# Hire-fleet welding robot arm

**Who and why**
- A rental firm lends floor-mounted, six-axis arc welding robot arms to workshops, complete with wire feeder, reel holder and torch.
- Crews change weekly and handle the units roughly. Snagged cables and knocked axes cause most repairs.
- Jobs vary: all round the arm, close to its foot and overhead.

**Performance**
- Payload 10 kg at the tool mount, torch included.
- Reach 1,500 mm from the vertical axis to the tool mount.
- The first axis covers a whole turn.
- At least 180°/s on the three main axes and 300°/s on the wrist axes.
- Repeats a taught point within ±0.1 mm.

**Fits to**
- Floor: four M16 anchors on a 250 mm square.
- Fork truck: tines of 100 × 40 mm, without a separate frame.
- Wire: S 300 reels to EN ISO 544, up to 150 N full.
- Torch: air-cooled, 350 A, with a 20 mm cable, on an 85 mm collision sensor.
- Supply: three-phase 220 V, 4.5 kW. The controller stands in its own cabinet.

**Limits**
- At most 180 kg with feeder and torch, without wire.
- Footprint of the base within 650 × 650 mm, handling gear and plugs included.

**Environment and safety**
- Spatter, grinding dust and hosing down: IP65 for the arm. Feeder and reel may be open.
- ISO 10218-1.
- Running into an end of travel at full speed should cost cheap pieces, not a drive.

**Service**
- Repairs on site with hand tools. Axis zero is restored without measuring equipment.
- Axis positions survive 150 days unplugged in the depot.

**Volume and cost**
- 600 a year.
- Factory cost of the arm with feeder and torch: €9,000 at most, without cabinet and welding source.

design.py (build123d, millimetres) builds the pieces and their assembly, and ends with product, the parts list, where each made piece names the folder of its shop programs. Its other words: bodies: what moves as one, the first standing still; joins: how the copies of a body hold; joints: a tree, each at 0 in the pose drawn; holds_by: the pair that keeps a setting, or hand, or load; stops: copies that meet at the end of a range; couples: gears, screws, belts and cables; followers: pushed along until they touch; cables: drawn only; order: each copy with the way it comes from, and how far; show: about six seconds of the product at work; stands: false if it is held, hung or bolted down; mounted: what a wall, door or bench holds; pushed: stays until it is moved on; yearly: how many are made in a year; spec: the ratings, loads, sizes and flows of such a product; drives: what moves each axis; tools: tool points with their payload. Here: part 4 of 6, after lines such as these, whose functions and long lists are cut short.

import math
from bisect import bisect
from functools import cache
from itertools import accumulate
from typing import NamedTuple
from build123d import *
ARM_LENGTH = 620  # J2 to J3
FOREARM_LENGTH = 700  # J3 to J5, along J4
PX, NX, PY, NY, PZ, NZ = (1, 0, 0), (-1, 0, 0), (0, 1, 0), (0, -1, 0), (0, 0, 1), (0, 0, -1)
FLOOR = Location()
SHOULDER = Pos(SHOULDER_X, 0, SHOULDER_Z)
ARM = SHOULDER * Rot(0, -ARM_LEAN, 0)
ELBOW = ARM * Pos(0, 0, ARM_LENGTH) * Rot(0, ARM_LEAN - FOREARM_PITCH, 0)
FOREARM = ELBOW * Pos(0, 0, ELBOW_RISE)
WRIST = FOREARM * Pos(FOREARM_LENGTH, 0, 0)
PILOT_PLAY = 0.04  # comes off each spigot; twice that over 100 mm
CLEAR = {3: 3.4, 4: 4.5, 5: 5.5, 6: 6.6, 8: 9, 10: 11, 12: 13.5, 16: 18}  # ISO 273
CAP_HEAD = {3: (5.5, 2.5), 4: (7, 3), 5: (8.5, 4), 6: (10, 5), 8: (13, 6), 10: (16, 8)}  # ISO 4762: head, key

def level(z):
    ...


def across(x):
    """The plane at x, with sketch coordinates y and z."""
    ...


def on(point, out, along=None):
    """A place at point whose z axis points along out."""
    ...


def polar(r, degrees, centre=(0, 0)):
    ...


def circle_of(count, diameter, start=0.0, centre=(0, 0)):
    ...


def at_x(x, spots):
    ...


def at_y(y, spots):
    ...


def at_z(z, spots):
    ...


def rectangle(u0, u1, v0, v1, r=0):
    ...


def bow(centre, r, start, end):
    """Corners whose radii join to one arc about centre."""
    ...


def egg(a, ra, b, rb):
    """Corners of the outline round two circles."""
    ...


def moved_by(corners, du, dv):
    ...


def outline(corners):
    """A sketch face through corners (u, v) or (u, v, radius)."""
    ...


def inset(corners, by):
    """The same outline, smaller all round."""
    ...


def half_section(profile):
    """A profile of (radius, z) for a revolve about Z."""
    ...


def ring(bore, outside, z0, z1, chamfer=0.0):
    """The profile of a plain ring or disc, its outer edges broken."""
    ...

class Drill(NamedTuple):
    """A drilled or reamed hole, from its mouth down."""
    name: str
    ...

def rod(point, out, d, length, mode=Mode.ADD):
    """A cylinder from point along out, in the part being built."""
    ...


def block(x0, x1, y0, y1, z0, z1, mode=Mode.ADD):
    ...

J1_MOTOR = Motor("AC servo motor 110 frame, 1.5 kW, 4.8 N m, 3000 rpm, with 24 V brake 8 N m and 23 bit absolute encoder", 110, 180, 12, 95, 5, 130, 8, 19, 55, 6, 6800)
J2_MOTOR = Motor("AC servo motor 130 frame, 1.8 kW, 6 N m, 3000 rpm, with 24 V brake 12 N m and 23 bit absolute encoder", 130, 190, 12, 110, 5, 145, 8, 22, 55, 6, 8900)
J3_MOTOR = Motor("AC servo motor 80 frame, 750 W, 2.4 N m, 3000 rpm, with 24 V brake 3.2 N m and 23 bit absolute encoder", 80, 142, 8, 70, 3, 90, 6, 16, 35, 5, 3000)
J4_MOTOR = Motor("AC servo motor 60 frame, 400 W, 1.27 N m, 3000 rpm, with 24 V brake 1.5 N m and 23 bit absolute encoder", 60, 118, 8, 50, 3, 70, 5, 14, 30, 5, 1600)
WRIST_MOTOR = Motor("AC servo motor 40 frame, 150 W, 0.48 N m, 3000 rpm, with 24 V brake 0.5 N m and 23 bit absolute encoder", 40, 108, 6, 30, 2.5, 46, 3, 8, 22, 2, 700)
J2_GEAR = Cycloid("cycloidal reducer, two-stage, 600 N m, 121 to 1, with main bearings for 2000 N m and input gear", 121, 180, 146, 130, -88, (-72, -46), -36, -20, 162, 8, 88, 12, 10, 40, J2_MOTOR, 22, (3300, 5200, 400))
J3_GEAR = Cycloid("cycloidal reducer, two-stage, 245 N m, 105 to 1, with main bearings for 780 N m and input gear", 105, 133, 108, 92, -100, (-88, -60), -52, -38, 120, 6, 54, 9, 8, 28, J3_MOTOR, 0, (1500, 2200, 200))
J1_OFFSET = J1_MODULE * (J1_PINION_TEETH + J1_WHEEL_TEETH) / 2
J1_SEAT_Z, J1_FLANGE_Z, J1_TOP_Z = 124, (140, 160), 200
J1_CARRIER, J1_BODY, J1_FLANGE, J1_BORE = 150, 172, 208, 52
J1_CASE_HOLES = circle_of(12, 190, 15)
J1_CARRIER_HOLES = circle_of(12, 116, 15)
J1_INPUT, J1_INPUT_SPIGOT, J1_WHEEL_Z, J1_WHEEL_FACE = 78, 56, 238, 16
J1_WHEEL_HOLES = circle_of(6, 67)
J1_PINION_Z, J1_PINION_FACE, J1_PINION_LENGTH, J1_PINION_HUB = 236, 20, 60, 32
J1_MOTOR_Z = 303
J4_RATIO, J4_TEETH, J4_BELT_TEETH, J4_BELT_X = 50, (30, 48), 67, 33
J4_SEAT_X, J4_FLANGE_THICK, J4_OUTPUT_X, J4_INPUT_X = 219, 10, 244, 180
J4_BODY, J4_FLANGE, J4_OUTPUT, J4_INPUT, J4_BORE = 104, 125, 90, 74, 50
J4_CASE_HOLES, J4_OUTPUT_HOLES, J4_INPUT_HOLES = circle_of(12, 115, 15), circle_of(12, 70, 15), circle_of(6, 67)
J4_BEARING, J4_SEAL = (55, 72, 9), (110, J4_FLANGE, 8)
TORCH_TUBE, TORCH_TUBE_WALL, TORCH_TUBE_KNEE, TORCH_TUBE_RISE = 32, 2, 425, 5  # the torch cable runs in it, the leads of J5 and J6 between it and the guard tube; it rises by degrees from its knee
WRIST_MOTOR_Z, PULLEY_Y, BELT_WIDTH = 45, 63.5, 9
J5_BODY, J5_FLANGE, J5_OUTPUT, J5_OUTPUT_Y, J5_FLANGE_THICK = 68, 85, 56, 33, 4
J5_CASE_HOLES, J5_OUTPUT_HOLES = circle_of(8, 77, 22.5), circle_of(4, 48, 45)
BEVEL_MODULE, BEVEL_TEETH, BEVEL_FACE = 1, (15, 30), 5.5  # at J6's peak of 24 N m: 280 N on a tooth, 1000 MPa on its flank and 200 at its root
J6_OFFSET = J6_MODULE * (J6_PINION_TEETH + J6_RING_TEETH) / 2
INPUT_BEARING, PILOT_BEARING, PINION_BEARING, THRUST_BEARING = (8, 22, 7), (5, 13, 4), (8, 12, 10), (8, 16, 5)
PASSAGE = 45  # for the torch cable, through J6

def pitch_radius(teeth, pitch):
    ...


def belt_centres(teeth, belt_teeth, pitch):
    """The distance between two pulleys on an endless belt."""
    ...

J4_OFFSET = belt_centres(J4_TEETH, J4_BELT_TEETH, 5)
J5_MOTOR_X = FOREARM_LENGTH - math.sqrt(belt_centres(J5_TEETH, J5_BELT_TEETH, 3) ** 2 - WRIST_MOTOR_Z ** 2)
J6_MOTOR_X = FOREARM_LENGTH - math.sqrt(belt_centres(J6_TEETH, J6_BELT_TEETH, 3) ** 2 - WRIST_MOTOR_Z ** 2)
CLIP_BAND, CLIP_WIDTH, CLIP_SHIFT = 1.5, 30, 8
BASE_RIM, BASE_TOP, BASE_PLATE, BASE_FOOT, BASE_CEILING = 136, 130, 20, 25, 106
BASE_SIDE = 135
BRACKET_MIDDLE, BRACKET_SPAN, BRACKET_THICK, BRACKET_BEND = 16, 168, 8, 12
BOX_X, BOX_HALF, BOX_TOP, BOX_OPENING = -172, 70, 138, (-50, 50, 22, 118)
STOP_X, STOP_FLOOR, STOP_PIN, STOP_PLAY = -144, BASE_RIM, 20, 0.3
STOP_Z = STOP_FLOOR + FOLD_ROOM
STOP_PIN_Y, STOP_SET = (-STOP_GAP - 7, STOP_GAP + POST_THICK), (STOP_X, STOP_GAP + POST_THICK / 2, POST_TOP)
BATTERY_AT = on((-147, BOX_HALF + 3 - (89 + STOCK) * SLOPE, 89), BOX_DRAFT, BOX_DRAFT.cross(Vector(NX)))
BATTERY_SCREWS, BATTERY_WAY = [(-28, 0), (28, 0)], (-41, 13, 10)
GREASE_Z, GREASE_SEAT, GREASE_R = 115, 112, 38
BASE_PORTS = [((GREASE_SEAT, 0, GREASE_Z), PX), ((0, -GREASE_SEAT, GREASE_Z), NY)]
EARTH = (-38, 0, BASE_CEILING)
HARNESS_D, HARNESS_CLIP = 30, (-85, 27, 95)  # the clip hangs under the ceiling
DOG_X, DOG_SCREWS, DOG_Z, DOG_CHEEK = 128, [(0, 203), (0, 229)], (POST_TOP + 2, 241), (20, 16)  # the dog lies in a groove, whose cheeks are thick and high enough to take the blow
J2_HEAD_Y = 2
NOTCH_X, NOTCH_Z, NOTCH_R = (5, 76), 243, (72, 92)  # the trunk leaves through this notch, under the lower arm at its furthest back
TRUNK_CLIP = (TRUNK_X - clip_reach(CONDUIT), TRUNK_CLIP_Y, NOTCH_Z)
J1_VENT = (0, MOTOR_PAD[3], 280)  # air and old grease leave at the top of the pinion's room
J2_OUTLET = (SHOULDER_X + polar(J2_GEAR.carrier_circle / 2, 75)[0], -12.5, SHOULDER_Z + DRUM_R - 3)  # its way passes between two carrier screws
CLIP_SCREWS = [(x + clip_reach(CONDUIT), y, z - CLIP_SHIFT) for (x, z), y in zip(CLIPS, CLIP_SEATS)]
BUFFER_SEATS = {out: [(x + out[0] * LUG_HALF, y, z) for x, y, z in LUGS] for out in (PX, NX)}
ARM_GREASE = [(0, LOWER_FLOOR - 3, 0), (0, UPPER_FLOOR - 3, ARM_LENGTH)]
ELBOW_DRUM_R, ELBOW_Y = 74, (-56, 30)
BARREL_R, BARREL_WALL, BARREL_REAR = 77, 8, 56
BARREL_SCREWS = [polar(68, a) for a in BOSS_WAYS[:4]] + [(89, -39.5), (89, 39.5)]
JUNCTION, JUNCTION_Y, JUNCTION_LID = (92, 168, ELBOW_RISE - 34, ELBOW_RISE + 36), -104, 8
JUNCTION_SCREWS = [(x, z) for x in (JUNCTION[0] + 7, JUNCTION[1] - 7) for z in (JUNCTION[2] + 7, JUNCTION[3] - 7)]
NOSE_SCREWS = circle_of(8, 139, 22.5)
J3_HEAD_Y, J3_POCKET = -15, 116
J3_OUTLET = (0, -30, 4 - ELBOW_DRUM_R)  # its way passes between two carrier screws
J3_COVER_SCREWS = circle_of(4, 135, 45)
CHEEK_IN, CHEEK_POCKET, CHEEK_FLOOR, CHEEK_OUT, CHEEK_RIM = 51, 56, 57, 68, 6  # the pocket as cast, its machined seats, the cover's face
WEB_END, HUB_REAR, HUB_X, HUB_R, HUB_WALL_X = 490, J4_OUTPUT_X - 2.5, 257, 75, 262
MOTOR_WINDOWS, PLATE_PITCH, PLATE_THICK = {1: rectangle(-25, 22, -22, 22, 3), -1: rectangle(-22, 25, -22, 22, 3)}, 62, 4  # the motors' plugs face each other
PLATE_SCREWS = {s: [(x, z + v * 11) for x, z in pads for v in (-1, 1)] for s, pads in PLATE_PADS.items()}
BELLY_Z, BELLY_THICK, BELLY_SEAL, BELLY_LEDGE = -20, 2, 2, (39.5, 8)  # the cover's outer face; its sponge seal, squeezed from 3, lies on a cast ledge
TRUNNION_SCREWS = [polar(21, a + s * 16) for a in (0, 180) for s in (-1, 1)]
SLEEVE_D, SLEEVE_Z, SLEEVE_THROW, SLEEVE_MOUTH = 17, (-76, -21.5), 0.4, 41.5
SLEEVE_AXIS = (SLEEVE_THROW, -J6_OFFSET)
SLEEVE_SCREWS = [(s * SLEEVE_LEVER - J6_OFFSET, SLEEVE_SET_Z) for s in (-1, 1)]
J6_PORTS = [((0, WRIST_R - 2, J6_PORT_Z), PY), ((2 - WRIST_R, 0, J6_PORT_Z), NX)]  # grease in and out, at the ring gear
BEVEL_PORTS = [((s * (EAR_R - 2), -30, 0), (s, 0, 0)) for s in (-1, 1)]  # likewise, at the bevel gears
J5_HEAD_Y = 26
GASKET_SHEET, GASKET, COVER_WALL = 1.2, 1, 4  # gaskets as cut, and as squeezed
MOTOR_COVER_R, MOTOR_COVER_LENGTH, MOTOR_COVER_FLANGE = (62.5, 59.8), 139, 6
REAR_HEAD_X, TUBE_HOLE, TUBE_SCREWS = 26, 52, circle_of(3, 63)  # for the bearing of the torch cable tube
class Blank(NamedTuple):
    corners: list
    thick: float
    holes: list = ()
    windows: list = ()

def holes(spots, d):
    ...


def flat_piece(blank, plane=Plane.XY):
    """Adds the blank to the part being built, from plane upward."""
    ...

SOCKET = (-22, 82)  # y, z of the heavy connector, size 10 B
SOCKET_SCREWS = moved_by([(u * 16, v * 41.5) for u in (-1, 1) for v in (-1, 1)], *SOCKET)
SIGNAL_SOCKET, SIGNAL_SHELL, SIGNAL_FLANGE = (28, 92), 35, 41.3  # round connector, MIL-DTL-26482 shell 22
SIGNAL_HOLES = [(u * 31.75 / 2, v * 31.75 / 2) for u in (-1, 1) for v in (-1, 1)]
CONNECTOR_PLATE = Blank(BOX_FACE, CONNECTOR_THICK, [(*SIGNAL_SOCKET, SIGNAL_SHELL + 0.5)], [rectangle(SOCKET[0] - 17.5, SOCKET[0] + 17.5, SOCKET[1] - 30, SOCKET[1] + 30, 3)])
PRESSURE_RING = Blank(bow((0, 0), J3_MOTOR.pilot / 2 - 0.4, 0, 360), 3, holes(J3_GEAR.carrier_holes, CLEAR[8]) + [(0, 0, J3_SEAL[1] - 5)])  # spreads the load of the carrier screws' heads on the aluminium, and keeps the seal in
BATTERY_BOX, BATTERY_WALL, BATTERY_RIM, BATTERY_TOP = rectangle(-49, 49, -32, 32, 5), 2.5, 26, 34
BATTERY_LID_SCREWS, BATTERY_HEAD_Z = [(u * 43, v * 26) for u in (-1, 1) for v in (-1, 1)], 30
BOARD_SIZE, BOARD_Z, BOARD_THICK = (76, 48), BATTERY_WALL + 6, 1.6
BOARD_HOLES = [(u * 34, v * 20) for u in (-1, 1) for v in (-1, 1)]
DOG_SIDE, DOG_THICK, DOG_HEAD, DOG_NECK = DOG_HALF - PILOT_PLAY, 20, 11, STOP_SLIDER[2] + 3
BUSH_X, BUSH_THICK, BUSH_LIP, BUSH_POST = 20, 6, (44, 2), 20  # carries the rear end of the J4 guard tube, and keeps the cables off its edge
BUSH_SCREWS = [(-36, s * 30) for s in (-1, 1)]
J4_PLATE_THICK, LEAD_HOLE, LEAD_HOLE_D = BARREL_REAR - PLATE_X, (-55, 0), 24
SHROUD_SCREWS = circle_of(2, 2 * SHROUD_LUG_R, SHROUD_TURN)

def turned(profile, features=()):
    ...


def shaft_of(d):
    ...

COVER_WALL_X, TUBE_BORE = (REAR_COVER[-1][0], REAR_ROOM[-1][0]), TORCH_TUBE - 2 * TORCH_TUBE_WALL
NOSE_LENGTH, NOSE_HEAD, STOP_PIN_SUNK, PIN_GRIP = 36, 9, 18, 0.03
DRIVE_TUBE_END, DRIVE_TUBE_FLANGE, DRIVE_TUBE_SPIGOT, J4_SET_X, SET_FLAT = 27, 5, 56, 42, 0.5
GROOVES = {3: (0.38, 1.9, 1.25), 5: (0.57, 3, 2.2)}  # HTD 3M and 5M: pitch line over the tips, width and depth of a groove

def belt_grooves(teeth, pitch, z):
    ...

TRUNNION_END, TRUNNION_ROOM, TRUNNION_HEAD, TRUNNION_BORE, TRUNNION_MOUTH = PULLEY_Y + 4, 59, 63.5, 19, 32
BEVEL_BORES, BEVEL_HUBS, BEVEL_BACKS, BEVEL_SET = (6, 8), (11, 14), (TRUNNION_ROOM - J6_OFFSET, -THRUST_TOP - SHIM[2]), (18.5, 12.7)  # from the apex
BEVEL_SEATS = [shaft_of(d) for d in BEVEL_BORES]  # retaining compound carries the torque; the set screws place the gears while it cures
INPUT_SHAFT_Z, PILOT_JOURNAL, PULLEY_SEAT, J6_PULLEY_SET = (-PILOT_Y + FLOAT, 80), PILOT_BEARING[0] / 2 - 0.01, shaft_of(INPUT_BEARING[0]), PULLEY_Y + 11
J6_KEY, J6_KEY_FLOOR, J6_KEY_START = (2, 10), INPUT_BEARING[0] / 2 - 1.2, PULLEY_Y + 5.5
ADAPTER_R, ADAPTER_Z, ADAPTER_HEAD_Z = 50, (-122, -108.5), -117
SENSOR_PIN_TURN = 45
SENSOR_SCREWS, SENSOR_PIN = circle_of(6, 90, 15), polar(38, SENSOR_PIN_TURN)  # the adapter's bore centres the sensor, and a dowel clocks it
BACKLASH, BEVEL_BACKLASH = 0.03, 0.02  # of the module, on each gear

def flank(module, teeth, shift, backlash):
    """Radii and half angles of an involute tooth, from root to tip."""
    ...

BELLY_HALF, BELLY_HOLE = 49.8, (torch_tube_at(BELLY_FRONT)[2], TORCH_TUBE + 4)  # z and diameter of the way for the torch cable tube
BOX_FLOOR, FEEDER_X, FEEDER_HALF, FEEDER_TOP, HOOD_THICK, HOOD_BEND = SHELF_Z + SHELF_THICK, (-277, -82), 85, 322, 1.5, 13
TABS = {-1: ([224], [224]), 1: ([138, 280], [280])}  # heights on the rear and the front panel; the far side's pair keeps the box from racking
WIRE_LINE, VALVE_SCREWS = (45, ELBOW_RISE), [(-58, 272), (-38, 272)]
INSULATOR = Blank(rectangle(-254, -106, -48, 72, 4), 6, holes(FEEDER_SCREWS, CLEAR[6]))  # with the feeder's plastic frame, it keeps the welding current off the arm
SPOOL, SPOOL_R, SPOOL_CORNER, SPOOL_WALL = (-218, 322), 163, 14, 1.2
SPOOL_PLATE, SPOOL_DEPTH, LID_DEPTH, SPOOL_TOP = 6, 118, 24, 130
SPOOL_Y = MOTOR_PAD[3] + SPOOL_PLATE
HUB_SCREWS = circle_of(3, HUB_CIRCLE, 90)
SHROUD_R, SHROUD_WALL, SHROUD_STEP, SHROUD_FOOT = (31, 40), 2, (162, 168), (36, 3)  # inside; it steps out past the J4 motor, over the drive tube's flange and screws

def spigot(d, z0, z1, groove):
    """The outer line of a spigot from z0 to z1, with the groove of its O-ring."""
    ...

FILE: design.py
def make_belly_grommet():
    """It grips the end of the torch cable tube, and its round lip covers the tube's edge."""
    r, tube, wall = BELLY_HOLE[1] / 2, TORCH_TUBE / 2, BELLY_THICK
    return turned([(TUBE_BORE / 2, -9, 3), (r + 2, -9, 2), (r + 2, 0), (r, 0), (r, wall), (r + 1, wall), (r, wall + 1.5), (tube + 0.5, wall + 1.5), (tube, wall), (tube, -5), (TUBE_BORE / 2, -5)])


def battery_shell(z0, z1, room):
    """Adds the walls and corner bosses to the part being built; room: from and to where it is hollow."""
    extrude(level(z0) * outline(BATTERY_BOX), z1 - z0, dir=PZ)
    extrude(level(room[0]) * outline(inset(BATTERY_BOX, BATTERY_WALL)), room[1] - room[0], dir=PZ, mode=Mode.SUBTRACT)
    for u, v in BATTERY_LID_SCREWS:
        rod((u, v, z0), PZ, 10, z1 - z0)


def make_battery_box():
    with BuildPart() as part:
        battery_shell(0, BATTERY_RIM, (BATTERY_WALL, BATTERY_RIM))
        for u, v in BOARD_HOLES:
            rod((u, v, 0), PZ, 6, BOARD_Z)
        drill_in(BATTERY_LID_SCREWS, BATTERY_RIM, NZ, 4, 10)
        drill_in(BOARD_HOLES, BOARD_Z, NZ, 3, 6)
        drill_in(BATTERY_SCREWS, 0, PZ, CLEAR[4], BATTERY_WALL)
        drill_in([BATTERY_WAY[:2]], 0, PZ, BATTERY_WAY[2], BATTERY_WALL)
    return part.part


def make_battery_lid():
    with BuildPart() as part:
        battery_shell(BATTERY_RIM, BATTERY_TOP, (BATTERY_RIM, BATTERY_TOP - BATTERY_WALL))
        drill_in(BATTERY_LID_SCREWS, BATTERY_RIM, PZ, CLEAR[4], BATTERY_TOP)
        drill_in(BATTERY_LID_SCREWS, BATTERY_HEAD_Z, PZ, 7.5, BATTERY_TOP)
    return part.part


EARTH_PALM, EARTH_BARREL, EARTH_REACH = 1.7, 4.8, 16


def make_earth_terminal():
    """Its wire leaves along +x."""
    with BuildPart() as part:
        extrude(outline(egg((0, 0), 4.25, (9, 0), 2)), EARTH_PALM, dir=PZ)
        rod((EARTH_REACH, 0, EARTH_BARREL / 2 + 0.05), NX, EARTH_BARREL, 7)
        Hole(2.65)
    return part.part


# ---------------------------------------------------------------- bought: servo motors; the flange lies on z = 0, the shaft points to +z, the leads leave on +y
AIR_GAP = 0.4


def motor_layout(m):
    """Rotor radius, the ends of the stator and the end of the brake."""
    return 0.27 * m.frame, -m.plate - 0.06 * m.length, -0.56 * m.length, -0.8 * m.length


def motor_leads(m):
    """Where the power and the encoder lead leave the case."""
    power, encoder = (38, 30) if m.frame > 100 else (9, 18) if m.frame > 50 else (4, 9)
    return (0, m.frame / 2 + power, -0.5 * m.length), (0, m.frame * 0.36 + encoder, -0.9 * m.length)


@cache
def make_motor_case(m):
    half, (rotor, front, rear, brake) = m.frame / 2, motor_layout(m)
    with BuildPart() as part:
        extrude(outline(rectangle(-half, half, -half, half, 0.1 * m.frame)), -brake, dir=NZ)
        if m.large:  # flutes for the screws
            notch = CAP_HEAD[m.screw][0] / 2 + 2.5
            for u, v in m.holes:
                corners = rectangle(*sorted((u - math.copysign(notch, u), 2 * u)), *sorted((v - math.copysign(notch, v), 2 * v)), notch)
                extrude(level(-m.plate) * outline(corners), m.length, dir=NZ, mode=Mode.SUBTRACT)
            for turn in (0, 180, 270):  # two channels along each side, and a seam between stator and brake
                with Locations(Rot(0, 0, turn)):
                    with Locations([(half, v * 0.2 * m.frame, z * m.length) for v in (-1, 1) for z in (-0.23, -0.45)]):
                        Box(8, 0.12 * m.frame, 0.24 * m.length, mode=Mode.SUBTRACT)
                    with Locations([(half, v * 0.2 * m.frame, -0.7 * m.length) for v in (-1, 1)]):
                        Box(5, 0.12 * m.frame, 0.12 * m.length, mode=Mode.SUBTRACT)
                    with Locations((half, 0, -0.6 * m.length)):
                        Box(1.6, m.frame, 1, mode=Mode.SUBTRACT)
            with Locations(level(brake)):  # heads of the tie screws
                with GridLocations(m.frame - 12, 0.34 * m.frame, 2, 2):
                    Cylinder(4.25, 5, align=(Align.CENTER, Align.CENTER, Align.MAX))
        cap = 0.36 * m.frame
        extrude(level(brake) * outline(rectangle(-cap, cap, -cap, cap, 0.45 * cap)), m.length + brake, dir=NZ)  # encoder
        for (x, y, z), size in zip(motor_leads(m), (0.26 * m.frame, 0.16 * m.frame)):  # plugs
            rod((x, 0.3 * m.frame, z), PY, size, y - 0.3 * m.frame)
        if m is J1_MOTOR:
            revolve(half_section([(0, 0), *spigot(m.pilot, 0, m.pilot_length, m.pilot_length / 2), (0, m.pilot_length)]), Axis.Z)
        else:
            rod((0, 0, 0), PZ, m.pilot - PILOT_PLAY, m.pilot_length)
        for u, v in m.holes:
            rod((u, v, 0), NZ, CLEAR[m.screw] if m.large else m.screw, m.plate + (0 if m.large else 2), Mode.SUBTRACT)
        rod((0, 0, front + 1), NZ, 2 * (rotor + AIR_GAP), front - rear + 2, Mode.SUBTRACT)
        rod((0, 0, m.pilot_length), NZ, m.shaft * 1.25 + 0.1, m.pilot_length - brake, Mode.SUBTRACT)
    return part.part


def motor_shoulder(m):
    return m.pilot_length + 2


def key_top(shaft, key):
    return shaft / 2 + 0.4 * key


@cache
def make_key(size, length):
    """DIN 6885 B; its foot lies on x = 0, and it runs along z."""
    with BuildPart() as part:
        block(0, size, 0.01 - size / 2, size / 2 - 0.01, 0, length)
    return part.part


def shaft_key(shaft, key, z0, z1):
    """Adds a DIN 6885 key on +x to the part being built."""
    block(0, key_top(shaft, key), 0.01 - key / 2, key / 2 - 0.01, z0, z1)


@cache
def make_motor_rotor(m):
    rotor, front, rear, brake = motor_layout(m)
    r, journal, end = m.shaft / 2 - 0.01, m.shaft * 0.625, m.shaft_length
    with BuildPart() as part:
        revolve(half_section([(0, brake + 1), (journal, brake + 1), (journal, rear), (rotor, rear), (rotor, front), (journal, front), (journal, motor_shoulder(m)), (r, motor_shoulder(m)), (r, end - 0.5), (r - 0.5, end), (0, end)]), Axis.Z)
        shaft_key(m.shaft, m.key, motor_shoulder(m) + 2, end - 3)
        if m.large:
            rod((0, 0, end), NZ, end_screw(m), 18, Mode.SUBTRACT)
    return part.part


def end_screw(m):
    return 6 if m.shaft > 16 else 5


# ---------------------------------------------------------------- bought: reducers; their teeth, cranks and rollers aren't drawn
RUN = 0.4  # gap between the parts of a unit


def drill_in(spots, z, way, d, depth):
    add([Solid.make_cylinder(d / 2, depth, Plane((u, v, z), z_dir=way)) for u, v in spots], mode=Mode.SUBTRACT)


def case_head_y(g):
    return g.flange_y[1] - g.case_screw - 1


def o_ring_ys(g):
    return (g.spigot_y + g.flange_y[0]) / 2, g.carrier_y - 3.5


def input_gear_ys(g):
    """Its tip, the shoulder where its hub begins, the floor of its bore and its mouth."""
    mouth = g.motor_y - motor_shoulder(g.motor)
    floor = g.motor_y - g.motor.shaft_length - 1
    return g.spigot_y + 2, floor - 10, floor, mouth


# the two arm reducers are drawn with y as their z, so that a sketch's v is the robot's -z
def flipped(spots):
    return [(u, -v) for u, v in spots]


@cache
def make_cycloid_case(g):
    inner = g.carrier / 2 - 4 + RUN
    with BuildPart() as part:
        end = [(inner, g.spigot_y + 1 - RUN), (6, g.spigot_y + 1 - RUN), (6, g.spigot_y - 1.5), (inner + 2, g.spigot_y - 1.5), (inner + 2, g.spigot_y)]  # the cover over the first stage
        revolve(half_section([*end, *spigot(g.body, g.spigot_y, g.flange_y[0], o_ring_ys(g)[0]), (g.flange / 2, g.flange_y[0]), (g.flange / 2, g.flange_y[1], 1), (g.body / 2, g.flange_y[1]), (g.body / 2, g.body_y), (inner, g.body_y)]), Axis.Z)
        drill_in(flipped(g.case_holes), g.flange_y[0], PZ, CLEAR[g.case_screw], 30)
        drill_in(flipped(g.case_holes), case_head_y(g), PZ, CAP_HEAD[g.case_screw][0] + 0.8, 30)
    return part.part


@cache
def make_cycloid_carrier(g):
    tip, seat, floor, mouth = input_gear_ys(g)
    neck, inner = g.body_y + RUN, g.carrier / 2 - 4
    with BuildPart() as part:
        revolve(half_section([(0.3 * g.hub + RUN, g.spigot_y + 1), (inner, g.spigot_y + 1), (inner, neck), *spigot(g.carrier, neck, g.carrier_y, o_ring_ys(g)[1]), (g.hub / 2 + RUN, g.carrier_y), (g.hub / 2 + RUN, seat - 1), (0.3 * g.hub + RUN, seat - 1)]), Axis.Z)
        drill_in(flipped(g.carrier_holes), g.carrier_y, NZ, g.carrier_screw, 22)
    return part.part


@cache
def make_input_gear(g):
    (tip, seat, floor, mouth), m = input_gear_ys(g), g.motor
    screw = end_screw(m)
    way = CAP_HEAD[screw][0] / 2 + 0.4
    with BuildPart() as part:
        revolve(half_section([(way, tip), (0.3 * g.hub, tip), (0.3 * g.hub, seat), (g.hub / 2, seat), (g.hub / 2, mouth - 1), (g.hub / 2 - 0.5, mouth), (m.shaft / 2, mouth), (m.shaft / 2, floor), (CLEAR[screw] / 2, floor), (CLEAR[screw] / 2, seat + 2), (way, seat + 2)]), Axis.Z)
        block(0, m.shaft / 2 + 0.46 * m.key, -m.key / 2, m.key / 2, floor, mouth, Mode.SUBTRACT)
    return part.part


J1_O_RING_Z = (J1_SEAT_Z + 2.7, J1_TOP_Z - 3.5)
J1_ROLLERS, J1_INPUT_FOOT = 140, 172


def make_j1_carrier():
    with BuildPart() as part:
        revolve(half_section([(J1_BORE / 2, J1_SEAT_Z), *spigot(J1_CARRIER, J1_SEAT_Z, BASE_TOP + 3, J1_O_RING_Z[0]), (J1_ROLLERS / 2, BASE_TOP + 3), (J1_ROLLERS / 2, J1_TOP_Z - 6),
                              (J1_INPUT / 2 + RUN, J1_TOP_Z - 6), (J1_INPUT / 2 + RUN, J1_INPUT_FOOT - RUN), (J1_BORE / 2, J1_INPUT_FOOT - RUN)]), Axis.Z)
        drill_in(J1_CARRIER_HOLES, J1_SEAT_Z, PZ, 10, 22)
        drill_in([(GREASE_R, 0), (0, -GREASE_R)], J1_SEAT_Z, PZ, 6, J1_INPUT_FOOT - J1_SEAT_Z)
    return part.part


def make_j1_case():
    low, inner = BASE_TOP + 3 + RUN, J1_ROLLERS / 2 + RUN
    with BuildPart() as part:
        revolve(half_section([(inner, low), (J1_BODY / 2, low), (J1_BODY / 2, J1_FLANGE_Z[0]), (J1_FLANGE / 2, J1_FLANGE_Z[0]), (J1_FLANGE / 2, J1_FLANGE_Z[1]), *spigot(J1_BODY, J1_FLANGE_Z[1], J1_TOP_Z, J1_O_RING_Z[1]),
                              (J1_INPUT / 2 + RUN, J1_TOP_Z), (J1_INPUT / 2 + RUN, J1_TOP_Z - 6 + RUN), (inner, J1_TOP_Z - 6 + RUN)]), Axis.Z)
        drill_in(J1_CASE_HOLES, J1_FLANGE_Z[0], PZ, CLEAR[8], 30)
    return part.part


def make_j1_centre_gear():
    with BuildPart() as part:
        revolve(half_section([(J1_BORE / 2, J1_INPUT_FOOT), (J1_INPUT / 2, J1_INPUT_FOOT), (J1_INPUT / 2, J1_WHEEL_Z), (shaft_of(J1_INPUT_SPIGOT), J1_WHEEL_Z), (shaft_of(J1_INPUT_SPIGOT), J1_WHEEL_Z + 8), (J1_BORE / 2, J1_WHEEL_Z + 8)]), Axis.Z)
        drill_in(J1_WHEEL_HOLES, J1_WHEEL_Z, NZ, 5, 12)
    return part.part


J4_SHAFT, J4_REAR, J4_O_RING_X = 58, J4_INPUT_X + 7, J4_SEAT_X - 8


def make_j4_case():
    front, pocket = J4_OUTPUT_X - 3.5, J4_SEAT_X + 2
    with BuildPart() as part:
        revolve(half_section([(J4_SHAFT / 2 + RUN, J4_REAR), (J4_BODY / 2 - 5, J4_REAR), (J4_BODY / 2 - 5, J4_SEAT_X - 16), *spigot(J4_BODY, J4_SEAT_X - 16, J4_SEAT_X, J4_O_RING_X), (shaft_of(J4_FLANGE), J4_SEAT_X), (shaft_of(J4_FLANGE), J4_SEAT_X + J4_FLANGE_THICK),
                              (J4_BODY / 2, J4_SEAT_X + J4_FLANGE_THICK), (J4_BODY / 2, front), (J4_OUTPUT / 2 + RUN, front), (J4_OUTPUT / 2 + RUN, pocket), (J4_SHAFT / 2 + RUN, pocket)]), Axis.Z)
        drill_in(J4_CASE_HOLES, J4_SEAT_X, PZ, CLEAR[4], J4_FLANGE_THICK)
    return part.part


def make_j4_output():
    with BuildPart() as part:
        revolve(half_section(ring(J4_SHAFT + 2 * RUN, J4_OUTPUT - PILOT_PLAY, J4_SEAT_X + 2 + RUN, J4_OUTPUT_X, 0.4)), Axis.Z)
        drill_in(J4_OUTPUT_HOLES, J4_OUTPUT_X, NZ, 5, 12)
    return part.part


def make_j4_wave_generator():
    with BuildPart() as part:
        revolve(half_section([(DRIVE_TUBE_SPIGOT / 2, J4_INPUT_X), (J4_INPUT / 2, J4_INPUT_X), (J4_INPUT / 2, J4_REAR - RUN), (J4_SHAFT / 2, J4_REAR - RUN), (J4_SHAFT / 2, J4_OUTPUT_X - 2), (J4_BORE / 2, J4_OUTPUT_X - 2), (J4_BORE / 2, J4_INPUT_X + 3), (DRIVE_TUBE_SPIGOT / 2, J4_INPUT_X + 3)]), Axis.Z)
        drill_in(J4_INPUT_HOLES, J4_INPUT_X, PZ, 3, 6)
    return part.part


J5_POCKET, J5_WAVE, J5_SHAFT, J5_KEY = 46, 44, 8, 2


def make_j5_case():
    back = CHEEK_FLOOR + J5_FLANGE_THICK
    with BuildPart() as part:
        revolve(half_section([(J5_OUTPUT / 2 + RUN, J5_OUTPUT_Y + 3), (shaft_of(J5_BODY), J5_OUTPUT_Y + 3), (shaft_of(J5_BODY), CHEEK_FLOOR), (J5_FLANGE / 2, CHEEK_FLOOR), (J5_FLANGE / 2, back), (J5_SHAFT / 2 + 1.05, back), (J5_SHAFT / 2 + 1.05, back - 4),
                              (J5_WAVE / 2 + RUN, back - 4), (J5_WAVE / 2 + RUN, J5_POCKET), (J5_OUTPUT / 2 + RUN, J5_POCKET)]), Axis.Z)
        drill_in(J5_CASE_HOLES, CHEEK_FLOOR, PZ, CLEAR[3], J5_FLANGE_THICK)
    return part.part


def make_j5_output():
    with BuildPart() as part:
        revolve(half_section(ring(0, J5_OUTPUT - PILOT_PLAY, J5_OUTPUT_Y, J5_POCKET - RUN, 0.4)), Axis.Z)
        drill_in(J5_OUTPUT_HOLES, J5_OUTPUT_Y, PZ, 5, 11)
    return part.part

def make_j5_wave_generator():
    disc, r = CHEEK_FLOOR - RUN, J5_SHAFT / 2 - 0.01
    with BuildPart() as part:
        revolve(half_section([(0, J5_POCKET), (J5_WAVE / 2, J5_POCKET), (J5_WAVE / 2, disc), (r + 1, disc), (r + 1, PULLEY_Y), (r, PULLEY_Y), (r, 80), (0, 80)]), Axis.Z)
        shaft_key(J5_SHAFT, J5_KEY, PULLEY_Y, 78)
    return part.part


# ---------------------------------------------------------------- bought: pulleys, belts and bevel gears
PULLEY_HUB, PULLEY_FLANGE, PULLEY_FACE = 5, 1, 10
PULLEY_LENGTH = PULLEY_HUB + 2 * PULLEY_FLANGE + PULLEY_FACE
WRIST_BELT_Y = PULLEY_Y + PULLEY_HUB + PULLEY_FLANGE + PULLEY_FACE / 2


def keyway_top(bore, key):
    return bore / 2 + 0.5 * key


def pulley_screws(teeth, pitch, bore, hub, key, short=0):
    """The height of its set screws, and the radius at which their holes start."""
    return (J6_PULLEY_SET - PULLEY_Y, pitch_radius(teeth, pitch) - GROOVES[pitch][0] - GROOVES[pitch][2]) if short else (PULLEY_HUB / 2, hub / 2)


@cache
def make_pulley(teeth, pitch, bore, hub, key, short=0):
    """The hub's end lies on z = 0, and its set screws along +x, over the key, and +y. A short hub bears on a bearing's inner ring, and the screws stand between the teeth."""
    r, start = pitch_radius(teeth, pitch) - GROOVES[pitch][0], PULLEY_HUB + PULLEY_FLANGE
    flange, (z, reach) = r + 0.6 * pitch, pulley_screws(teeth, pitch, bore, hub, key, short)
    with BuildPart() as part:
        revolve(half_section([(bore / 2, short), (hub / 2, short), (hub / 2, PULLEY_HUB), (flange, PULLEY_HUB), (flange, start), (r, start), (r, start + PULLEY_FACE), (flange, start + PULLEY_FACE), (flange, PULLEY_LENGTH), (bore / 2, PULLEY_LENGTH)]), Axis.Z)
        if key:
            block(0, keyway_top(bore, key), -key / 2, key / 2, 0, PULLEY_LENGTH, Mode.SUBTRACT)
        extrude(belt_grooves(teeth, pitch, start), PULLEY_FACE, dir=PZ, mode=Mode.SUBTRACT)
        for out in (PX, PY):
            rod((0, 0, z), out, 3, 2 * reach, Mode.SUBTRACT)
    return part.part


def make_belt(teeth, belt_teeth, pitch):
    """Round the first pulley on the origin and the second on +x; the teeth that lie in the pulleys' grooves aren't drawn."""
    land, width, depth = GROOVES[pitch]
    centres, (r1, r2) = belt_centres(teeth, belt_teeth, pitch), (pitch_radius(n, pitch) for n in teeth)
    lean = math.degrees(math.asin((r1 - r2) / centres))

    def loop(grow):
        return bow((centres, 0), r2 + grow, lean - 90, 90 - lean), bow((0, 0), r1 + grow, 90 - lean, 270 + lean)

    a, b = Vector(*polar(r2 - land, 90 - lean, (centres, 0))), Vector(*polar(r1 - land, 90 - lean))
    run, way, inward = (b - a).length, (b - a).normalized(), Vector(*polar(-1, 90 - lean))
    free = [math.sqrt(2 * r * depth) + width / 2 for r in (r2, r1)]
    tooth = [(-0.5 * width, 0), (-0.3 * width, 0.9 * depth), (0.3 * width, 0.9 * depth), (0.5 * width, 0)]
    upper = [a + way * (free[0] + k * pitch + s) + inward * h for k in range(int((run - sum(free)) / pitch) + 1) for s, h in tooth]
    second, first = loop(-land)
    with BuildPart() as part:
        extrude(level(-BELT_WIDTH / 2) * outline(sum(loop(0.25 * pitch), [])), BELT_WIDTH, dir=PZ)
        extrude(level(-BELT_WIDTH / 2) * outline([*second, *((p.X, p.Y) for p in upper), *first, *((p.X, -p.Y) for p in upper[::-1])]), BELT_WIDTH, dir=PZ, mode=Mode.SUBTRACT)
    return part.part


def make_bevel_gear(which):
    """Straight teeth; the apex lies on the origin, the gear below it. 0: pinion, 1: wheel."""
    teeth, m = BEVEL_TEETH[which], BEVEL_MODULE
    cone, slant = math.atan2(teeth, BEVEL_TEETH[1 - which]), m * math.hypot(*BEVEL_TEETH) / 2
    spur = teeth / math.cos(cone)  # the spur gear on the back cone
    root, marks = flank(m, spur, 0, BEVEL_BACKLASH * m)
    toe = 1 - BEVEL_FACE / slant

    def on_cone(r, turn=0.0):
        up = r - m * spur / 2
        radius = slant * math.sin(cone) + up * math.cos(cone)
        return Vector(radius, r * math.sin(turn), -slant * math.cos(cone) + up * math.sin(cone))

    line = [(root - 0.2, marks[0][1]), *marks[::2]]
    heel = [on_cone(r, -half) for r, half in line] + [on_cone(r, half) for r, half in line[::-1]]
    tooth = Solid.make_loft([Wire.make_polygon([p * f for p in heel]) for f in (0.999, toe + 0.001)], True)
    foot, bore, hub, back = on_cone(root), BEVEL_BORES[which] / 2, BEVEL_HUBS[which] / 2, -BEVEL_BACKS[which]
    rim = on_cone(root - 0.4 - 0.4 * which)
    blank = [(bore, foot.Z * toe), (foot.X * toe, foot.Z * toe), (foot.X, foot.Z), (rim.X, rim.Z), (hub, rim.Z), (hub, back + 0.3), (hub - 0.3, back), (bore, back)]
    with BuildPart() as part:
        revolve(half_section(blank), Axis.Z)
        add([tooth.moved(Rot(0, 0, 360 * k / teeth)) for k in range(teeth)])
        rod((0, 0, -BEVEL_SET[which]), PX, 3, hub + 0.2, Mode.SUBTRACT)
    return part.part


# ---------------------------------------------------------------- bought: connector, fittings and welding gear
SOCKET_FLANGE, SOCKET_HEIGHT, HOOD_LENGTH = 5, 29, 75


def make_connector_housing():
    """Bulkhead housing, size 10 B, with its insert and two locking levers; the plate lies on z = 0."""
    with BuildPart() as part:
        extrude(outline(rectangle(-21.5, 21.5, -46.5, 46.5, 4)), SOCKET_FLANGE, dir=PZ)
        extrude(outline(rectangle(-21.5, 21.5, -36.5, 36.5, 5)), SOCKET_HEIGHT, dir=PZ)
        block(-16, 16, -28, 28, -18, 0)
        for s in (-1, 1):
            lever = [(s * 26, 12, 3), (s * 52, 14, 8), (s * 70, 12), (s * 72, 24, 2), (s * 52, 25, 8), (s * 34, 38, 3), (s * 26, 36, 2)]
            for x in (-23.5, 21.5):
                extrude(across(x) * outline(lever), 2, dir=PX)
            rod((-23.5, s * 66, 18.5), PX, 11, 47)
        drill_in(moved_by(SOCKET_SCREWS, -SOCKET[0], -SOCKET[1]), 0, PZ, CLEAR[4], SOCKET_FLANGE)
    return part.part


def make_connector_hood():
    with BuildPart() as part:
        extrude(across(-21.4) * outline([(-36.5, 0), (36.5, 0), (41, 42, 10), (37, HOOD_LENGTH, 4), (-37, HOOD_LENGTH, 4), (-41, 42, 10)]), 42.8, dir=PX)
        for x in (-21.4, 20.4):
            extrude(across(x) * outline([(-30, 36, 3), (30, 36, 3), (31, HOOD_LENGTH - 6, 3), (-31, HOOD_LENGTH - 6, 3)]), 1, dir=PX, mode=Mode.SUBTRACT)
    return part.part


def make_signal_connector():
    half = SIGNAL_FLANGE / 2
    with BuildPart() as part:
        flat_piece(Blank(rectangle(-half, half, -half, half, 4), 3, holes(SIGNAL_HOLES, CLEAR[3])))
        revolve(half_section([(0, -18), (SIGNAL_SHELL / 2, -18), (SIGNAL_SHELL / 2, 15), (SIGNAL_SHELL / 2 - 2, 15), (SIGNAL_SHELL / 2 - 2, 6), (0, 6)]), Axis.Z)
    return part.part


def make_fitting(tube):
    with BuildPart() as part:
        extrude(outline(circle_of(6, 16)), 6, dir=PZ)
        revolve(half_section([(0, -8), (5, -8), (5, 0), (6.5, 0), (6.5, 20), (0, 20)]), Axis.Z)
        Hole(tube / 2 + 0.05)
    return part.part


@cache
def make_standoff(d, length):
    with BuildPart() as part:
        extrude(outline(circle_of(6, 2 * d + 0.3)), length, dir=PZ)
        rod((0, 0, 0), NZ, d, 2 * d)
        rod((0, 0, length), NZ, d, 2 * d + 1, Mode.SUBTRACT)
    return part.part


FEEDER_Z, FEEDER_FOOT, FEEDER_MOTOR = BOX_FLOOR + INSULATOR.thick, 5, (-180, 195)
TORCH_SOCKET_X = -112


def make_wire_feeder():
    y, z = WIRE_LINE
    with BuildPart() as part:
        flat_piece(INSULATOR._replace(thick=FEEDER_FOOT), level(FEEDER_Z))
        block(-232, -128, 24, 36, FEEDER_Z, 262)  # roll plate
        block(-222, -138, -6, 24, FEEDER_Z, 238)  # gear case
        rod((FEEDER_MOTOR[0], -6, FEEDER_MOTOR[1]), NY, 76, 56)  # motor
        rod((FEEDER_MOTOR[0], -62, FEEDER_MOTOR[1]), NY, 44, 14)  # encoder
        for u in (-22, 22):
            for v in (-19, 19):
                rod((FEEDER_MOTOR[0] + u, 36, z + v), PY, 37, 15)  # rolls
            rod((FEEDER_MOTOR[0] + u, y, z + 34), PZ, 16, 42)  # pressure knobs
        for x0, x1 in ((-232, -222), (-138, -128)):
            block(x0, x1, 36, 58, z - 18, z + 18)
        rod((-222, y, z), NX, 12, 44)  # wire inlet
        rod((-128, y, z), PX, 30, TORCH_SOCKET_X + 128)  # torch socket
    return part.part


def make_gas_valve():
    """On the panel's inner face, z = 0."""
    with BuildPart() as part:
        block(-16, 16, -12, 12, 0, 26)
        rod((0, 12, 13), PY, 22, 26)
        rod((0, -12, 13), NY, 10, 10)
        rod((0, 0, 26), PZ, 10, 10)
        drill_in([(-10, 0), (10, 0)], 0, PZ, 4, 8)
    return part.part


HUB_FLANGE, HUB_SPINDLE, REEL_SEAT, HUB_D, REEL_WIDTH, HUB_NUT, KNOB_STUD = 10, 24, 15, 50, 100, 8, 20
HUB_LENGTH, HUB_SLEEVE_END, DRIVE_PIN_R = SPOOL_TOP - 2 * SPOOL_WALL, REEL_SEAT + REEL_WIDTH + HUB_NUT + 1, 44.5  # EN ISO 544


def make_spool_hub():
    r, collar = HUB_SPINDLE / 2, HUB_SLEEVE_END + 0.02
    with BuildPart() as part:
        revolve(half_section([(0, 0), (52, 0), (52, HUB_FLANGE), (r, HUB_FLANGE), (r, collar), (r + 4, collar), (r + 4, HUB_LENGTH), (0, HUB_LENGTH)]), Axis.Z)
        drill_in(flipped(HUB_SCREWS), 0, PZ, 6, HUB_FLANGE)
        rod((0, 0, HUB_LENGTH), NZ, 8, KNOB_STUD + 2, Mode.SUBTRACT)
    return part.part


def make_hub_sleeve():
    """It turns on the hub's spindle against the brake, and takes the reel along by its pin."""
    r = HUB_SPINDLE / 2 + 0.05
    with BuildPart() as part:
        revolve(half_section([(r, HUB_FLANGE + 0.5), (52, HUB_FLANGE + 0.5), (52, REEL_SEAT), (HUB_D / 2, REEL_SEAT), (HUB_D / 2, HUB_SLEEVE_END), (r, HUB_SLEEVE_END)]), Axis.Z)
        rod((DRIVE_PIN_R, 0, REEL_SEAT), PZ, 9.5, 12)
    return part.part


def make_wire_reel():
    """EN ISO 544, S 300; empty."""
    w = REEL_WIDTH
    return turned([(25.25, 0), (150, 0), (150, 4), (105, 4), (105, w - 4), (150, w - 4), (150, w), (25.25, w), (25.25, w / 2 + 6), (29, w / 2 + 6), (29, w - 4), (101, w - 4), (101, 4), (29, 4), (29, w / 2 - 6), (25.25, w / 2 - 6)],
                  [Drill("drive hole", [(DRIVE_PIN_R, 0, 0)], NZ, 10, 5)])


def make_hub_nut():
    return turned(ring(HUB_D, 72, 0, HUB_NUT, 1))


def make_star_knob():
    with BuildPart() as part:
        revolve(half_section([(0, -KNOB_STUD), (4, -KNOB_STUD), (4, 0), (9, 0), (9, 10), (20, 14), (20, 25, 3), (0, 25)]), Axis.Z)
        drill_in(circle_of(6, 46), 5, PZ, 14, 22)
    return part.part


SENSOR_FLANGE, SENSOR_D, SENSOR_END, BOOT_Z = 8, 85, -228, (-150, -207)
TORCH_BODY_END, NECK_D, NECK_CORNER, NECK_ANGLE, NECK_BEND, NECK_RUN, TORCH_RUN = -289, 17, -346, 31, 90, 105, 178
TORCH_CABLE, TORCH_SHANK = 20, 24
NECK_WAY = Vector(-math.sin(math.radians(NECK_ANGLE)), 0, -math.cos(math.radians(NECK_ANGLE)))
NECK_END = Vector(0, 0, NECK_CORNER) + NECK_WAY * NECK_RUN
TORCH_CLAMP, TORCH_FLAT, NECK_PIN = (0, -29, -218), 10.5, (16.5, 0)  # a pin in its shoulder clocks the neck, and the clamp screw bears on a flat of its shank
SWIVEL_R, SWIVEL_Z, SWIVEL_COLLAR = 16, (-200, -128), (19, -190, -178)  # the torch cable ends in the sensor's swivel, and does not turn with J6


def swivel_line(grow):
    """The outer line of the swivel, from its foot up."""
    r, low, high = SWIVEL_COLLAR
    return [(SWIVEL_R + grow, SWIVEL_Z[0] - grow), (SWIVEL_R + grow, low - grow), (r + grow, low - grow), (r + grow, high + grow), (SWIVEL_R + grow, high + grow)]


def make_collision_sensor():
    top, pilot, socket_r = ADAPTER_Z[0], shaft_of(PASSAGE), TORCH_SHANK / 2 + 0.02
    with BuildPart() as part:
        revolve(half_section([(SWIVEL_R, top + 4), (pilot - 0.5, top + 4), (pilot, top + 3.5), (pilot, top), (ADAPTER_R - 1.5, top), (ADAPTER_R - 2.5, BOOT_Z[0], 2), (37, BOOT_Z[0]), (37, -190), (27, -203), (29, BOOT_Z[1]), (29, SENSOR_END, 1.5),
                              (socket_r + 0.5, SENSOR_END), (socket_r, SENSOR_END + 0.5), (socket_r, SWIVEL_Z[0]), *swivel_line(0)]), Axis.Z)
        drill_in(SENSOR_SCREWS, top, NZ, CLEAR[4], SENSOR_FLANGE)
        drill_in(SENSOR_SCREWS, top - SENSOR_FLANGE, NZ, 11, top - SENSOR_FLANGE - BOOT_Z[0] + 1)
        with BuildSketch(level(top)), Locations(SENSOR_PIN):  # a radial slot, so that the dowel clocks the sensor without fighting its spigot
            SlotOverall(5, 4.02, rotation=SENSOR_PIN_TURN)
        extrude(amount=-6, mode=Mode.SUBTRACT)
        drill_in([NECK_PIN], SENSOR_END, PZ, 4.02, 7)
        rod((0, -30, TORCH_CLAMP[2]), PY, 6, 19, Mode.SUBTRACT)
    return part.part


def make_cable_swivel():
    """Current, gas and wire pass through it to the neck, and the switch's two cores over slip rings."""
    line = swivel_line(-0.03)
    return turned([(2.5, line[0][1]), *line, (line[-1][0], SWIVEL_Z[1], 1), (2.5, SWIVEL_Z[1])])


def make_sensor_boot():
    top, low = BOOT_Z
    folds = [(46, top), (46.5, top - 10, 1), (44.5, top - 13, 1), (47, top - 17, 1), (47, top - 20, 1), (44.5, top - 23, 1), (45, top - 29, 1), (SENSOR_D / 2 + 1, top - 38, 3), (29, low)]
    return turned([(37, top), *folds, (27, -203), (37, -190)])


def make_torch_neck():
    leg = NECK_BEND * math.tan(math.radians(NECK_ANGLE / 2))
    start, corner = Vector(0, 0, TORCH_BODY_END), Vector(0, 0, NECK_CORNER)
    a, b = corner + Vector(0, 0, leg), corner + NECK_WAY * leg
    with BuildPart() as part:
        revolve(half_section([(0, -202), (TORCH_SHANK / 2, -202), (TORCH_SHANK / 2, SENSOR_END), (21, SENSOR_END), (21, SENSOR_END - 14, 5), (19.3, SENSOR_END - 26), (18.5, SENSOR_END - 26.5), (19.2, SENSOR_END - 27), (14.5, TORCH_BODY_END, 1.5), (0, TORCH_BODY_END)]), Axis.Z)
        spine = Wire([Edge.make_line(start, a), Edge.make_tangent_arc(a, NZ, b), Edge.make_line(b, NECK_END)])
        block(-TORCH_SHANK / 2, TORCH_SHANK / 2, -TORCH_SHANK, -TORCH_FLAT, TORCH_CLAMP[2] - 5, TORCH_CLAMP[2] + 5, Mode.SUBTRACT)
        rod((*NECK_PIN, SENSOR_END), PZ, 4, 6)
        rod((0, -19, SENSOR_END - 9), NY, 5, 3, Mode.SUBTRACT)  # sunk screw of its shell
        sweep(Face(Wire.make_circle(NECK_D / 2, Plane(start))), spine)
        rod(NECK_END, NECK_WAY, 14, 12)
        rod(NECK_END, NECK_WAY, 10, 38)  # tip holder
        rod(NECK_END + NECK_WAY * 38, -NECK_WAY, 6, 10, Mode.SUBTRACT)
    return part.part


def make_nozzle():
    length = TORCH_RUN - NECK_RUN
    return turned([(7, 0), (9.5, 0), (9.5, 42), (8.2, 48), (7.6, length), (6.5, length), (6.5, 44), (7.6, 40), (7.6, 12), (7, 12)])


def make_contact_tip():
    return turned([(0.6, -8), (3, -8), (3, 0), (4, 0), (4, 24), (2, 33), (0.6, 33)])


# ---------------------------------------------------------------- where things stand
J1_MOTOR_AT = on((0, J1_OFFSET, J1_MOTOR_Z), NZ, NY)  # leads to the rear
J1_INPUT_AT = Rot(0, 0, -90)
J2_AT, J3_AT = SHOULDER * on((0, 0, 0), PY), ELBOW * on((0, 0, 0), PY)
J2_CASE_AT, J3_CASE_AT = ARM * on((0, 0, 0), PY), ARM * on((0, 0, ARM_LENGTH), PY)
J2_MOTOR_AT = SHOULDER * on((0, J2_GEAR.motor_y, 0), NY, NX)  # leads down
J3_MOTOR_AT = ELBOW * on((0, J3_GEAR.motor_y, 0), NY)  # leads up
J4_AT = FOREARM * on((0, 0, 0), PX)
J4_INPUT_AT = J4_AT * Rot(0, 0, 90)
J4_MOTOR_AT = FOREARM * on((BARREL_REAR, J4_OFFSET, 0), NX, PY)
J4_PULLEY_AT = J4_MOTOR_AT * Pos(0, 0, BARREL_REAR - J4_BELT_X - PULLEY_HUB - PULLEY_FLANGE - PULLEY_FACE / 2)
J5_AT, J6_INPUT_AT = WRIST * on((0, 0, 0), PY), WRIST * on((0, 0, 0), NY, PZ)
J5_PLATE_AT = FOREARM * on((J5_MOTOR_X, CHEEK_FLOOR, WRIST_MOTOR_Z), PY, PX)
J6_PLATE_AT = FOREARM * on((J6_MOTOR_X, -CHEEK_FLOOR, WRIST_MOTOR_Z), NY, NX)
J5_MOTOR_AT, J6_MOTOR_AT = J5_PLATE_AT * Rot(0, 0, 90), J6_PLATE_AT * Rot(0, 0, 90)  # leads into the gap between them
J6_PINION_AT = WRIST * on((0, -J6_OFFSET, 0), PZ, NY)
SQUEEZED = Pos(0, 0, (GASKET - GASKET_SHEET) / 2)
ON_MOTOR = Pos(0, 0, PULLEY_Y - CHEEK_FLOOR)
J6_PULLEY_AT = J6_INPUT_AT * Pos(0, 0, PULLEY_Y)
PLATE_OUT = BOX_X - GASKET - CONNECTOR_PLATE.thick
SOCKET_AT = on((PLATE_OUT, *SOCKET), NX)
BATTERY_BOX_AT = BATTERY_AT * Pos(0, 0, GASKET)
BOARD_PLACE = BATTERY_BOX_AT * Pos(0, 0, BOARD_Z)
STOP_AT = on((STOP_X, 0, STOP_Z), PY, PZ)
SPOOL_AT = on((SPOOL[0], SPOOL_Y, SPOOL[1]), PY)
HUB_AT = SPOOL_AT * Pos(0, 0, SPOOL_WALL)
NOZZLE_AT = WRIST * on(NECK_END, tuple(NECK_WAY))
BRACKET_PLACES = {s: [Pos(BRACKET_MIDDLE, 0, 0) * Rot(0, 0, turn) * Pos(s * BRACKET_SPAN / 2, -BASE_SIDE, 0) for turn in (0, 180)] for s in (1, -1)}
GREASE_PLUGS = [on(*port) for port in BASE_PORTS]
OUTLET_PLUGS = [on(J1_VENT, PY), on(J2_OUTLET, PZ), ELBOW * on(J3_OUTLET, NZ)]
SLEEVE_AT = WRIST * Pos(*SLEEVE_AXIS, 0)
ARM_PLUGS = [ARM * on(seat, NY) for seat in ARM_GREASE]
CLINCH_NUTS = [(front, s, z) for front in (False, True) for s in (-1, 1) for z in TABS[s][front]]
BUFFERS = [ARM * on(p, out) for out, seats in BUFFER_SEATS.items() for p in seats]


def belt_place(motor_x, y):
    return FOREARM * on((motor_x, y, WRIST_MOTOR_Z), NY, (FOREARM_LENGTH - motor_x, 0, -WRIST_MOTOR_Z))


class Screws(NamedTuple):
    """Like screws in one joint: where their heads bear, in the coordinates of frame."""
    body: str
    frame: Location
    d: float
    length: float
    spots: list
    out: tuple
    standard: str = "ISO4762"

    def way(self, spot):
        """Without an out, each screw points at the frame's z axis."""
        return self.out or tuple(Vector(*spot[:2]).normalized())

    @property
    def places(self):
        return [self.frame * on(p, self.way(p)) for p in self.spots]


def set_screw(body, frame, d, length, z, *tips):
    """Their tips bear on the shaft from +x, and from +y."""
    return Screws(body, frame, d, length, [(*polar(tip + length, 90 * k), z) for k, tip in enumerate(tips)], None, "ISO4026")


def keyed_pulley_screws(body, frame, length, shaft, key):
    return set_screw(body, frame, 3, length, PULLEY_HUB / 2, key_top(shaft, key), shaft / 2 - 0.01)


def motor_screws(body, frame, m, length, grip=0):
    return Screws(body, frame, m.screw, length, at_z(-m.plate, m.holes), NZ) if m.large else Screws(body, frame, m.screw, length, at_z(grip, m.holes), PZ)


WASHER = {4: (4.3, 9, 0.8), 5: (5.3, 10, 1), 6: (6.6, 22, 2), "earth": (5.3, 10, 0.6), "pinion": (8.1, 14, 0.96)}
J4_MOTOR_WASHERS = [J4_MOTOR_AT * Pos(u, v, J4_PLATE_THICK) for u, v in J4_MOTOR.holes]
PLATE_WASHERS = {s: [FOREARM * on(p, (0, s, 0)) for p in at_y(s * (CHEEK_FLOOR + PLATE_THICK), PLATE_SCREWS[s])] for s in (1, -1)}
SCREWS = {  # class 12.9 in the reducers' joints and the stop dog, 8.8 elsewhere; all get thread lock, which seals the holes that go through
    "J1 case screw": Screws("turret", FLOOR, 8, 65, at_z(J1_FLANGE_Z[0], J1_CASE_HOLES), NZ),
    "J1 carrier screw": Screws("base", FLOOR, 10, 35, at_z(BASE_CEILING, J1_CARRIER_HOLES), NZ),
    "Earth screw": Screws("base", FLOOR, 5, 10, at_z(BASE_CEILING - EARTH_PALM - WASHER["earth"][2], [EARTH[:2]]), NZ),
    "J1 wheel screw": Screws("J1 input", J1_INPUT_AT, 5, 25, at_z(J1_WHEEL_Z + J1_WHEEL_FACE, J1_WHEEL_HOLES), PZ),
    "J1 pinion screw": Screws("J1 rotor", FLOOR, 6, 25, [(0, J1_OFFSET, J1_PINION_Z - WASHER[6][2])], NZ),
    "J1 motor screw": motor_screws("turret", J1_MOTOR_AT, J1_MOTOR, 25),
    "Stop dog screw": Screws("turret", FLOOR, 8, 25, at_x(DOG_X + DOG_HEAD, DOG_SCREWS), PX),
    "Stop pin set screw": Screws("base", FLOOR, 6, 16, at_z(STOP_Z + 16, [STOP_SET[:2]]), PZ, "ISO4026"),
    "J2 case screw": Screws("lower arm", ARM, 8, 35, at_y(case_head_y(J2_GEAR), J2_GEAR.case_holes), PY),
    "J2 carrier screw": Screws("turret", SHOULDER, 10, 40, at_y(J2_HEAD_Y, J2_GEAR.carrier_holes), PY),
    "J2 motor screw": motor_screws("turret", J2_MOTOR_AT, J2_MOTOR, 25),
    "J2 input screw": Screws("J2 rotor", SHOULDER, 6, 25, [(0, input_gear_ys(J2_GEAR)[1] + 2, 0)], NY),
    "J3 case screw": Screws("lower arm", ARM, 6, 35, at_y(case_head_y(J3_GEAR), moved_by(J3_GEAR.case_holes, 0, ARM_LENGTH)), PY),
    "J3 carrier screw": Screws("elbow", ELBOW, 8, 45, at_y(J3_HEAD_Y + PRESSURE_RING.thick, J3_GEAR.carrier_holes), PY),
    "J3 motor screw": motor_screws("elbow", J3_MOTOR_AT, J3_MOTOR, 20),
    "J3 input screw": Screws("J3 rotor", ELBOW, 5, 20, [(0, input_gear_ys(J3_GEAR)[1] + 2, 0)], NY),
    "Motor cover screw": Screws("elbow", ELBOW, 4, 16, at_y(ELBOW_Y[1] + GASKET + MOTOR_COVER_FLANGE, J3_COVER_SCREWS), PY),
    "Clip screw": Screws("lower arm", ARM, 5, 10, [(x, y - 2 * CLIP_BAND, z) for x, y, z in CLIP_SCREWS], NY),
    "Trunk clip screw": Screws("turret", FLOOR, 5, 10, at_z(NOTCH_Z + 2 * CLIP_BAND, [TRUNK_CLIP[:2]]), PZ),
    "Harness clip screw": Screws("base", FLOOR, 5, 10, at_z(HARNESS_CLIP[2] - 2 * CLIP_BAND, [HARNESS_CLIP[:2]]), NZ),
    "Drive tube screw": Screws("J4 input", J4_INPUT_AT, 3, 10, at_z(J4_INPUT_X - DRIVE_TUBE_FLANGE, J4_INPUT_HOLES), NZ),
    "J4 case screw": Screws("elbow", J4_AT, 4, 18, at_z(J4_SEAT_X + J4_FLANGE_THICK, J4_CASE_HOLES), PZ),
    "Nose screw": Screws("elbow", J4_AT, 6, 20, at_z(J4_SEAT_X + NOSE_HEAD, NOSE_SCREWS), PZ),
    "J4 motor screw": motor_screws("elbow", J4_MOTOR_AT, J4_MOTOR, 20, J4_PLATE_THICK + WASHER[5][2]),
    "J4 motor set screw": keyed_pulley_screws("J4 rotor", J4_PULLEY_AT, 4, J4_MOTOR.shaft, J4_MOTOR.key),
    "J4 pulley set screw": set_screw("J4 input", J4_INPUT_AT, 4, 6, J4_SET_X, *[J4_BEARING[0] / 2 - SET_FLAT] * 2),
    "Bush screw": Screws("elbow", J4_AT, 4, 12, at_z(BUSH_X, BUSH_SCREWS), NZ, "ISO7380"),
    "Shroud screw": Screws("elbow", J4_AT, 4, 10, at_z(BARREL_REAR + SHROUD_FOOT[1], SHROUD_SCREWS), PZ),
    "Tube bearing screw": Screws("elbow", J4_AT, 4, 10, at_z(COVER_WALL_X[1], TUBE_SCREWS), PZ, "ISO7380"),
    "J4 output screw": Screws("forearm", J4_AT, 5, 25, at_z(HUB_WALL_X, J4_OUTPUT_HOLES), PZ),
    "Rear cover screw": Screws("elbow", FOREARM, 5, 40, at_x(REAR_HEAD_X, BARREL_SCREWS), NX),
    "Lid screw": Screws("elbow", ELBOW, 4, 12, at_y(JUNCTION_Y - GASKET - JUNCTION_LID + 4, JUNCTION_SCREWS), NY),
    "J5 case screw": Screws("forearm", WRIST, 3, 10, at_y(CHEEK_FLOOR + J5_FLANGE_THICK, J5_CASE_HOLES), PY),
    "J5 output screw": Screws("wrist", WRIST, 5, 16, at_y(J5_HEAD_Y, J5_OUTPUT_HOLES), NY),

    "Trunnion screw": Screws("wrist", WRIST, 4, 25, at_y(-TRUNNION_HEAD, TRUNNION_SCREWS), NY),
    "J5 motor screw": motor_screws("forearm", J5_MOTOR_AT, WRIST_MOTOR, 10, PLATE_THICK),
    "J6 motor screw": motor_screws("forearm", J6_MOTOR_AT, WRIST_MOTOR, 10, PLATE_THICK),
    "J5 plate screw": Screws("forearm", FOREARM, 4, 10, at_y(CHEEK_FLOOR + PLATE_THICK + WASHER[4][2], PLATE_SCREWS[1]), PY, "ISO7380"),
    "J6 plate screw": Screws("forearm", FOREARM, 4, 10, at_y(-CHEEK_FLOOR - PLATE_THICK - WASHER[4][2], PLATE_SCREWS[-1]), NY, "ISO7380"),
    "J5 motor set screw": keyed_pulley_screws("J5 rotor", J5_MOTOR_AT * ON_MOTOR, 3, WRIST_MOTOR.shaft, WRIST_MOTOR.key),
    "J6 motor set screw": keyed_pulley_screws("J6 rotor", J6_MOTOR_AT * ON_MOTOR, 3, WRIST_MOTOR.shaft, WRIST_MOTOR.key),
    "J5 pulley set screw": keyed_pulley_screws("J5 input", J5_AT * Pos(0, 0, PULLEY_Y), 3, J5_SHAFT, J5_KEY),
    "J6 pulley set screw": set_screw("J6 input", J6_INPUT_AT, 3, 10, J6_PULLEY_SET, J6_KEY_FLOOR + J6_KEY[0], INPUT_BEARING[0] / 2 - SET_FLAT),
    "Bevel pinion set screw": set_screw("J6 input", J6_INPUT_AT, 3, 3, J6_OFFSET + BEVEL_SET[0], BEVEL_SEATS[0]),
    "Bevel wheel set screw": set_screw("J6 pinion", J6_PINION_AT, 3, 3, -BEVEL_SET[1], BEVEL_BORES[1] / 2 - SET_FLAT),
    "Sleeve set screw": Screws("wrist", WRIST, 4, 12, at_x(SLEEVE_THROW - 12, SLEEVE_SCREWS), NX, "ISO4026"),
    "Grease screw": Screws("wrist", WRIST, 5, 6, [at for at, _ in J6_PORTS], None, "ISO7380"),
    "Bevel grease screw": Screws("wrist", WRIST * Pos(0, BEVEL_PORTS[0][0][1]), 5, 6, [(at[0], 0, 0) for at, _ in BEVEL_PORTS], None, "ISO7380"),
